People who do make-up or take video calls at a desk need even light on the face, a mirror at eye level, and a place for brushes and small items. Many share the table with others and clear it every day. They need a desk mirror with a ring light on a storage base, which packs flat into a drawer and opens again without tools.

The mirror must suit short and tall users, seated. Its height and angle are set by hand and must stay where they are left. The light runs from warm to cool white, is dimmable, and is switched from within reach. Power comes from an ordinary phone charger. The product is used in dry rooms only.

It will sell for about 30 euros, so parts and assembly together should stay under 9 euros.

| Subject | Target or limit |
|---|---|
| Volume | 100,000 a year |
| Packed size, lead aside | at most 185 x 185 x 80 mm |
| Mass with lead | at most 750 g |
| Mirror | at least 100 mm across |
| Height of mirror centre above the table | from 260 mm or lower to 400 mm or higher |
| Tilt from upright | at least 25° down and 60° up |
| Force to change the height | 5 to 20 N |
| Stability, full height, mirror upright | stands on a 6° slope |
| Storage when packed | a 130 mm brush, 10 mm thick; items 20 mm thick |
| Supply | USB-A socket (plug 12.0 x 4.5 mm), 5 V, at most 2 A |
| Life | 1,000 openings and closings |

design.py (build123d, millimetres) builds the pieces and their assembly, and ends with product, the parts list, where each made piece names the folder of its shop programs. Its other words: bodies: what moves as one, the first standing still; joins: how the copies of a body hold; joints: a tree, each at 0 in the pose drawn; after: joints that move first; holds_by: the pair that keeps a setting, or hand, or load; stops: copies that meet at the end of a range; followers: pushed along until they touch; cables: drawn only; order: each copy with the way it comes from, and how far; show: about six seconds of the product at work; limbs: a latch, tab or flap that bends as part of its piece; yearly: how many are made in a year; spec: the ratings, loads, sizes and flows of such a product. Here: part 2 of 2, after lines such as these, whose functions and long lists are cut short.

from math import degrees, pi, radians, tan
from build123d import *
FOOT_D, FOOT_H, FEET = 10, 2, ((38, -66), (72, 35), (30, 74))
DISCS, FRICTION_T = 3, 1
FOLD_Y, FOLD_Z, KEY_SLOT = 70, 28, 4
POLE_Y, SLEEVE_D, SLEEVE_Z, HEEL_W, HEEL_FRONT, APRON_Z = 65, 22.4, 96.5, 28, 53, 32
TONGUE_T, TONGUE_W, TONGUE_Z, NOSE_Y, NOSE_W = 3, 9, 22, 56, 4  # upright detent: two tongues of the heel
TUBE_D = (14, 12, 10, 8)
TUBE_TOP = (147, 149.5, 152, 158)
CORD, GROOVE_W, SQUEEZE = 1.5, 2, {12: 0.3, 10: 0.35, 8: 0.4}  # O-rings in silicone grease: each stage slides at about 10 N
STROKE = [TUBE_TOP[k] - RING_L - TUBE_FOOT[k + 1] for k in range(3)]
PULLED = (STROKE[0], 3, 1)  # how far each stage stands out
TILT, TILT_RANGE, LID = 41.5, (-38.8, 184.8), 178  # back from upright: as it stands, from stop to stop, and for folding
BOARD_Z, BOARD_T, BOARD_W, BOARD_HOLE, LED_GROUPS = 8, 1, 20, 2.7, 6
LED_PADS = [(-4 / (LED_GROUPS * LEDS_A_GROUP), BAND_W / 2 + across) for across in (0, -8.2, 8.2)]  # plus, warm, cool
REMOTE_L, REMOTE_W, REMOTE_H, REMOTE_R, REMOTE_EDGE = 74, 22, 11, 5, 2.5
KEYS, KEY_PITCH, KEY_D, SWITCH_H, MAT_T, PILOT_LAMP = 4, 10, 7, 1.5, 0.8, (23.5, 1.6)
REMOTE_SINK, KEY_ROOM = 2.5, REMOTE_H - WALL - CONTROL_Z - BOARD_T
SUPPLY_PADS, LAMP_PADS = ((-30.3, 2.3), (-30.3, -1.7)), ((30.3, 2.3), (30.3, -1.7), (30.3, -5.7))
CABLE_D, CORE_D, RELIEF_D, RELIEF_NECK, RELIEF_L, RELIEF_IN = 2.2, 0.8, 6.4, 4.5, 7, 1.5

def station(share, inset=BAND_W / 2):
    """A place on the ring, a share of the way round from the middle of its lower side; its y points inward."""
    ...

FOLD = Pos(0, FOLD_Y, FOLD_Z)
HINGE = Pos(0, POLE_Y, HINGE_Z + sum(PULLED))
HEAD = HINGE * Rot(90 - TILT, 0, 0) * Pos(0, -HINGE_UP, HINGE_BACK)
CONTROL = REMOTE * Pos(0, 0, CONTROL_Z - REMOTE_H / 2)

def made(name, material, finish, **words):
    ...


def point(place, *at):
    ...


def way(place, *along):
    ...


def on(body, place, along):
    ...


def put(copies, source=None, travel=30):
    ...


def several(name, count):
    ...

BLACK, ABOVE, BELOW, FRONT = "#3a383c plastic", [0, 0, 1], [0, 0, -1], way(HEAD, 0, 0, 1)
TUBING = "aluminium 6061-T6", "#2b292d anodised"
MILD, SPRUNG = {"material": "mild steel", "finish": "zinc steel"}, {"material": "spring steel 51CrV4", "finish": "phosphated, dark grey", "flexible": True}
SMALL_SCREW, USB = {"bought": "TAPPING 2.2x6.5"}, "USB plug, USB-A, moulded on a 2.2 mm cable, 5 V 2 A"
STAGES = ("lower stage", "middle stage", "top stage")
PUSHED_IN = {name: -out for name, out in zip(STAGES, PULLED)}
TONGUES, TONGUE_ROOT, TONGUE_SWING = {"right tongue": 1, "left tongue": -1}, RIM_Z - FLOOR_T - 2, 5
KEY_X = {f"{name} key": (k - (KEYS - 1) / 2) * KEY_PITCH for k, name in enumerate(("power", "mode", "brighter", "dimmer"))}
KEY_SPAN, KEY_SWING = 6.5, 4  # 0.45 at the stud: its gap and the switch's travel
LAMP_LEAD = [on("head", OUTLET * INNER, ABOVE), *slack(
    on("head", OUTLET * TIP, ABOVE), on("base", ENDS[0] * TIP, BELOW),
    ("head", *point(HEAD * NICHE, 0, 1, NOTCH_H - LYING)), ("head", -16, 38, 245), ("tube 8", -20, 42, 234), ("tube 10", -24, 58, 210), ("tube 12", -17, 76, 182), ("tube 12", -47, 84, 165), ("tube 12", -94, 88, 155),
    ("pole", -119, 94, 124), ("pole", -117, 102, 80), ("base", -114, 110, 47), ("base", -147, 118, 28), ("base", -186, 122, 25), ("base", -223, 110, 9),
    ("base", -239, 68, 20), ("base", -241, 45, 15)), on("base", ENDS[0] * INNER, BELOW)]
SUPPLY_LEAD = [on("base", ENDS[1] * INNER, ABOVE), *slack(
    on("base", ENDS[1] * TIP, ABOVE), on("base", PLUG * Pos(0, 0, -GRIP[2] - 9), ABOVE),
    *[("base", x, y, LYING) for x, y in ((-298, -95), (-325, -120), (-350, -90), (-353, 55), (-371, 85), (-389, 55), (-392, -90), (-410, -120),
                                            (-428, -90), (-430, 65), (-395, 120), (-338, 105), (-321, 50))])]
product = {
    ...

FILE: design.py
    "pieces": {
        **made("Tray", "ABS", BLACK), **made("Bottom cover", "ABS", BLACK), **made("Weight", "mild steel S235", "zinc steel"),
        **made("Pivot lug", "PA6-GF30", BLACK), **made("Sleeve", "ABS", BLACK), **made("Sleeve collar", "ABS", BLACK), **made("Knuckle", "PA6-GF30", BLACK),
        **made("Tube 14", *TUBING), **{n: p for d in TUBE_D[1:] for n, p in made(f"Tube {d}", *TUBING, set=True).items()},
        **{n: p for d in TUBE_D[:3] for n, p in made(f"Mouth ring {d}", "PA6", "white plastic").items()},
        **{n: p for d in TUBE_D[1:] for n, p in made(f"Shoe {d}", "acetal (POM)", "white plastic").items()},
        **{f"Friction ring {d}": {"bought": f"ORING {d - 1.5}x{CORD}"} for d in TUBE_D[1:]},
        **made("Rear shell", "ABS", BLACK), **made("Diffuser", "PC", "#ece8fa opal plastic"), **made("LED board", "FR4", "white plastic"),
        **made("Mirror tape", "foam", "white foam"),
        "Mirror": {"bought": "silvered glass mirror 110 x 110 x 2, edges ground, safety film on its back", "material": "glass", "finish": "chrome", "grams": 55},  # silvered on its back; the foam tape takes up the film's 0.1 mm
        **made("Remote top", "ABS", BLACK), **made("Remote bottom", "ABS", BLACK), **made("Keypad", "silicone", "dark grey rubber"),
        **made("Control board", "FR4", "green plastic"), **made("Strain relief", "TPE", "black rubber"),
        "Fuse": {"bought": "chip fuse 1206, 2 A, fast", "material": "FR4", "finish": "white plastic"},
        "Plug body": {"bought": USB, "material": "PVC", "finish": "black plastic", "grams": 5},
        "Plug shell": {"bought": USB, "material": "steel, nickel plated", "finish": "nickel", "grams": 1},
        "Cover screw": SMALL_SCREW, "Board screw": SMALL_SCREW, "Remote screw": SMALL_SCREW, "Toe screw": SMALL_SCREW, "Lug screw": {"bought": "TAPPING 2.9x9.5"}, "Foot": {"bought": "FOOT 10x2"},
        "Tilt screw": {"bought": "ISO7045 M4x20", "finish": "blackened steel"}, "Lock nut": {"bought": "ISO10511 M4", "finish": "blackened steel"}, "Washer": {"bought": "ISO7089 M4"},
        "Fold screw": {"bought": "ISO7380 M5x25", "finish": "blackened steel"}, "Fold nut": {"bought": "ISO7040 M5", "finish": "blackened steel"}, "Fold washer": {"bought": "ISO7089 M5"},
        "Friction washer": {"bought": "large or penny washer ISO7093 M4, 12 x 1, zinc steel", **MILD}, "Disc spring": {"bought": "disc spring DIN 2093 A, 8 x 4.2 x 0.4, 210 N", **SPRUNG},
        "Fold friction washer": {"bought": "large or penny washer ISO7093 M5, 15 x 1, zinc steel", **MILD}, "Fold disc spring": {"bought": "disc spring DIN 2093 A, 10 x 5.2 x 0.5, 325 N", **SPRUNG},
        "Sleeve pin": {"bought": "slotted spring pin ISO 13337 2 x 18, light duty", "material": "spring steel", "finish": "blackened steel"},
    },
    "bodies": {
        "base": ["Tray-1"],
        "pole": ["Sleeve-1", "Sleeve collar-1", "Sleeve pin-1", "Tube 14-1", "Mouth ring 14-1", "Fold screw-1", "Fold nut-1", "Fold washer-1",
                 *several("Fold disc spring", DISCS).split(", "), "Fold friction washer-1", "Fold friction washer-2"],
        "tube 12": ["Tube 12-1", "Mouth ring 12-1", "Shoe 12-1", "Friction ring 12-1"],
        "tube 10": ["Tube 10-1", "Mouth ring 10-1", "Shoe 10-1", "Friction ring 10-1"],
        "tube 8": ["Tube 8-1", "Knuckle-1", "Shoe 8-1", "Friction ring 8-1"],
        "head": ["Rear shell-1", "LED board-1", *several("Board screw", LED_GROUPS).split(", "), "Mirror tape-1", "Mirror-1", "Diffuser-1", "Strain relief-1",
                 "Tilt screw-1", "Lock nut-1", "Washer-1", *several("Disc spring", DISCS).split(", "), "Friction washer-1", "Friction washer-2"],
    },
    "joins": [
        *[[f"Foot-{k + 1}", "Bottom cover-1", "glue"] for k in range(2 * len(FEET))],  # self-adhesive, as is the mirror's tape
        ["Sleeve collar-1", "Sleeve-1", "glue"], ["Sleeve collar-1", "Tube 14-1", "press"], ["Tube 14-1", "Sleeve-1", "press"],
        ["Sleeve pin-1", "Sleeve-1", "press"], ["Sleeve pin-1", "Tube 14-1", "press"], ["Tube 8-1", "Knuckle-1", "crimp"],
        *[[f"Mouth ring {d}-1", f"Tube {d}-1", "snap"] for d in TUBE_D[:3]],
        *[[f"Tube {d}-1", f"Shoe {d}-1", "crimp"] for d in TUBE_D[1:]],
        ["Mirror tape-1", "Rear shell-1", "glue"], ["Mirror-1", "Mirror tape-1", "glue"], ["Diffuser-1", "Rear shell-1", "snap"],
        ["Fuse-1", "Control board-1", "glue"],  # soldered
    ],
    "joints": [
        {"name": "fold", "type": "hinge", "on": "base", "moves": "pole", "at": point(FOLD, 0, 0, 0), "axis": [1, 0, 0], "range": [0, 90],
         "after": {**PUSHED_IN, "tilt": LID - TILT}, "holds_by": ["Fold friction washer-1", "Pivot lug-1"]},
        *[{"name": STAGES[k], "type": "slide", "on": f"tube {TUBE_D[k]}" if k else "pole", "moves": f"tube {TUBE_D[k + 1]}", "at": [0, POLE_Y, TUBE_TOP[k]], "axis": ABOVE,
           "range": [-PULLED[k], STROKE[k] - PULLED[k]], "holds_by": [f"Friction ring {TUBE_D[k + 1]}-1", f"Tube {TUBE_D[k]}-1"]} for k in range(3)],
        {"name": "tilt", "type": "hinge", "on": "tube 8", "moves": "head", "at": point(HINGE, 0, 0, 0), "axis": [-1, 0, 0], "range": [end - TILT for end in TILT_RANGE],
         "holds_by": ["Friction washer-1", "Knuckle-1"]},
    ],
    "stops": [
        {"joint": "fold", "at": 0, "between": ["Sleeve-1", "Tray-1"]}, {"joint": "fold", "at": 90, "between": ["Sleeve-1", "Tray-1"]},
        *[{"joint": STAGES[k], "at": STROKE[k] - PULLED[k], "between": [f"Shoe {TUBE_D[k + 1]}-1", f"Mouth ring {TUBE_D[k]}-1"]} for k in range(3)],
        *[{"joint": STAGES[k], "at": -PULLED[k], "between": [f"Shoe {TUBE_D[k + 1]}-1", f"Shoe {TUBE_D[k]}-1" if k else "Sleeve pin-1"]} for k in range(3)],
        # At other heights the shell meets another tube, or the sleeve, a few degrees sooner or later
        {"joint": "tilt", "at": TILT_RANGE[0] - TILT, "between": ["Rear shell-1", "Tube 12-1"]}, {"joint": "tilt", "at": TILT_RANGE[1] - TILT, "between": ["Rear shell-1", "Tube 14-1"]},
    ],
    "limbs": [
        *[{"name": name, "of": "Keypad-1", "box": [[x - KEY_D / 2 - 1, -KEY_SPAN, SWITCH_H], [x + KEY_D / 2 + 1, KEY_SPAN, REMOTE_H]],
           "at": point(CONTROL, x, KEY_SPAN, BOARD_T + KEY_ROOM), "axis": way(CONTROL, 1, 0, 0), "range": [0, KEY_SWING]} for name, x in KEY_X.items()],
        *[{"name": name, "of": "Sleeve-1", "at": [side * (HEEL_W - TONGUE_T) / 2, NOSE_Y, TONGUE_ROOT], "axis": [0, side, 0], "range": [0, TONGUE_SWING],
           "box": [[side * (HEEL_W - 1) / 2 - TONGUE_T, HEEL_FRONT - FOLD_Y, TONGUE_Z - FOLD_Z - 1], [side * (HEEL_W - 1) / 2 + TONGUE_T, HEEL_FRONT - FOLD_Y + TONGUE_W + 0.5, TONGUE_ROOT - FOLD_Z]]}
          for name, side in TONGUES.items()],
    ],
    "followers": [{"joint": name, "between": [name, "Tray-1"], "toward": -1} for name in TONGUES],
    "cables": [
        *[{"d": CABLE_D, "finish": "black rubber", "through": lead} for lead in (LAMP_LEAD, SUPPLY_LEAD)],
        *[{"d": CORE_D, "finish": f"{colour} plastic", "through": [on("head", HEAD * station(*led) * Pos(0, 0, BOARD_Z), BELOW), *LAMP_LEAD, on("base", CONTROL * Pos(*pad, BOARD_T), BELOW)]}
          for colour, led, pad in zip(("red", "yellow", "white"), LED_PADS, LAMP_PADS)],
        *[{"d": CORE_D, "finish": f"{colour} plastic", "through": [on("base", CONTROL * Pos(*pad, BOARD_T), ABOVE), *SUPPLY_LEAD]} for colour, pad in zip(("red", "black"), SUPPLY_PADS)],
    ],

    "order": [
        # Each tube is crimped once its shoe or knuckle is in. The cable comes with the strain reliefs moulded on, and is soldered before its board is fixed
        *[{"group": f"shoe {d}", "steps": [put(f"Shoe {d}-1"), put(f"Friction ring {d}-1", BELOW)]} for d in TUBE_D[1:]],
        {"group": "tube 8", "steps": [put("Tube 8-1"), put("@shoe 8", BELOW)]},
        *[{"group": f"tube {d}", "steps": [put(f"Tube {d}-1"), put(f"Mouth ring {d}-1", ABOVE), put(f"@tube {inner}", BELOW, 130), put(f"@shoe {d}", BELOW)]}
          for d, inner in zip(TUBE_D[2:0:-1], TUBE_D[::-1])],
        {"group": "tube 14", "steps": [put("Tube 14-1"), put("Mouth ring 14-1", ABOVE), put("@tube 12", BELOW, 220), put("Knuckle-1", ABOVE), put("Sleeve collar-1", BELOW, 70)]},
        {"group": "pole", "steps": [
            put("Sleeve-1"), put("@tube 14", ABOVE, 80), put("Sleeve pin-1", [-1, 0, 0]), put("Pivot lug-1", BELOW), put(several("Fold friction washer", 2), [0, 1, 0]),
            put("Fold nut-1", [1, 0, 0]), put("Fold washer-1", [-1, 0, 0]), *[put(f"Fold disc spring-{k + 1}", [-1, 0, 0]) for k in range(DISCS)], put("Fold screw-1", [-1, 0, 0])]},
        {"group": "head", "steps": [
            put("Rear shell-1"), put("Strain relief-1", FRONT), put("LED board-1", FRONT), put(several("Board screw", LED_GROUPS), FRONT),
            put("Mirror tape-1", FRONT), put("Diffuser-1", FRONT), put("Mirror-1", FRONT)]},
        {"group": "control board", "steps": [put("Control board-1"), put("Fuse-1", ABOVE)]},
        {"group": "remote", "steps": [
            put("Remote bottom-1"), put("@control board", ABOVE), put("Strain relief-2, Strain relief-3", ABOVE), put("Keypad-1", ABOVE),
            put("Remote top-1", ABOVE), put(several("Remote screw", 2), BELOW)]},
        put("Tray-1"), {"put": ["@pole"], "path": [[0, 0, 4.3], [0, -2, 0], [0, 0, 50]]}, put(several("Lug screw", 2), BELOW), put("Toe screw-1", BELOW), put("Weight-1", BELOW), put("Bottom cover-1", BELOW),
        put(several("Cover screw", 4), BELOW), put(several("Foot", 2 * len(FEET)), BELOW),
        put("@head", FRONT, 40), put(several("Friction washer", 2), way(HEAD, 0, 1, 0)), put("Lock nut-1", [-1, 0, 0]), put("Washer-1", [1, 0, 0]),
        *[put(f"Disc spring-{k + 1}", [1, 0, 0]) for k in range(DISCS)], put("Tilt screw-1", [1, 0, 0]), put("@remote", ABOVE), put("Plug body-1, Plug shell-1", ABOVE),
    ],
    "show": [
        {"move": {"power key": KEY_SWING}, "seconds": 0.2},
        {"light": True, "seconds": 0.3},
        {"move": {"power key": 0}, "seconds": 0.2},
        {"move": {name: full - out for name, full, out in zip(STAGES, STROKE, PULLED)}, "seconds": 1.2},
        {"move": {"tilt": -TILT - 10}, "seconds": 1},
        {"move": PUSHED_IN, "seconds": 1.2},
        {"light": False, "seconds": 0.2},
        {"move": {"tilt": LID - TILT}, "seconds": 1.2},
        {"move": {"fold": 90}, "seconds": 1},
        {"move": {"tilt": 180 - TILT}, "seconds": 0.2},
    ],
    "spec": {"volts": 5, "watts": 6.6, "grams": 630},  # 1.33 A at the plug, through 1.25 ohm of ballast, 0.37 of cable and 0.04 of fuse
}
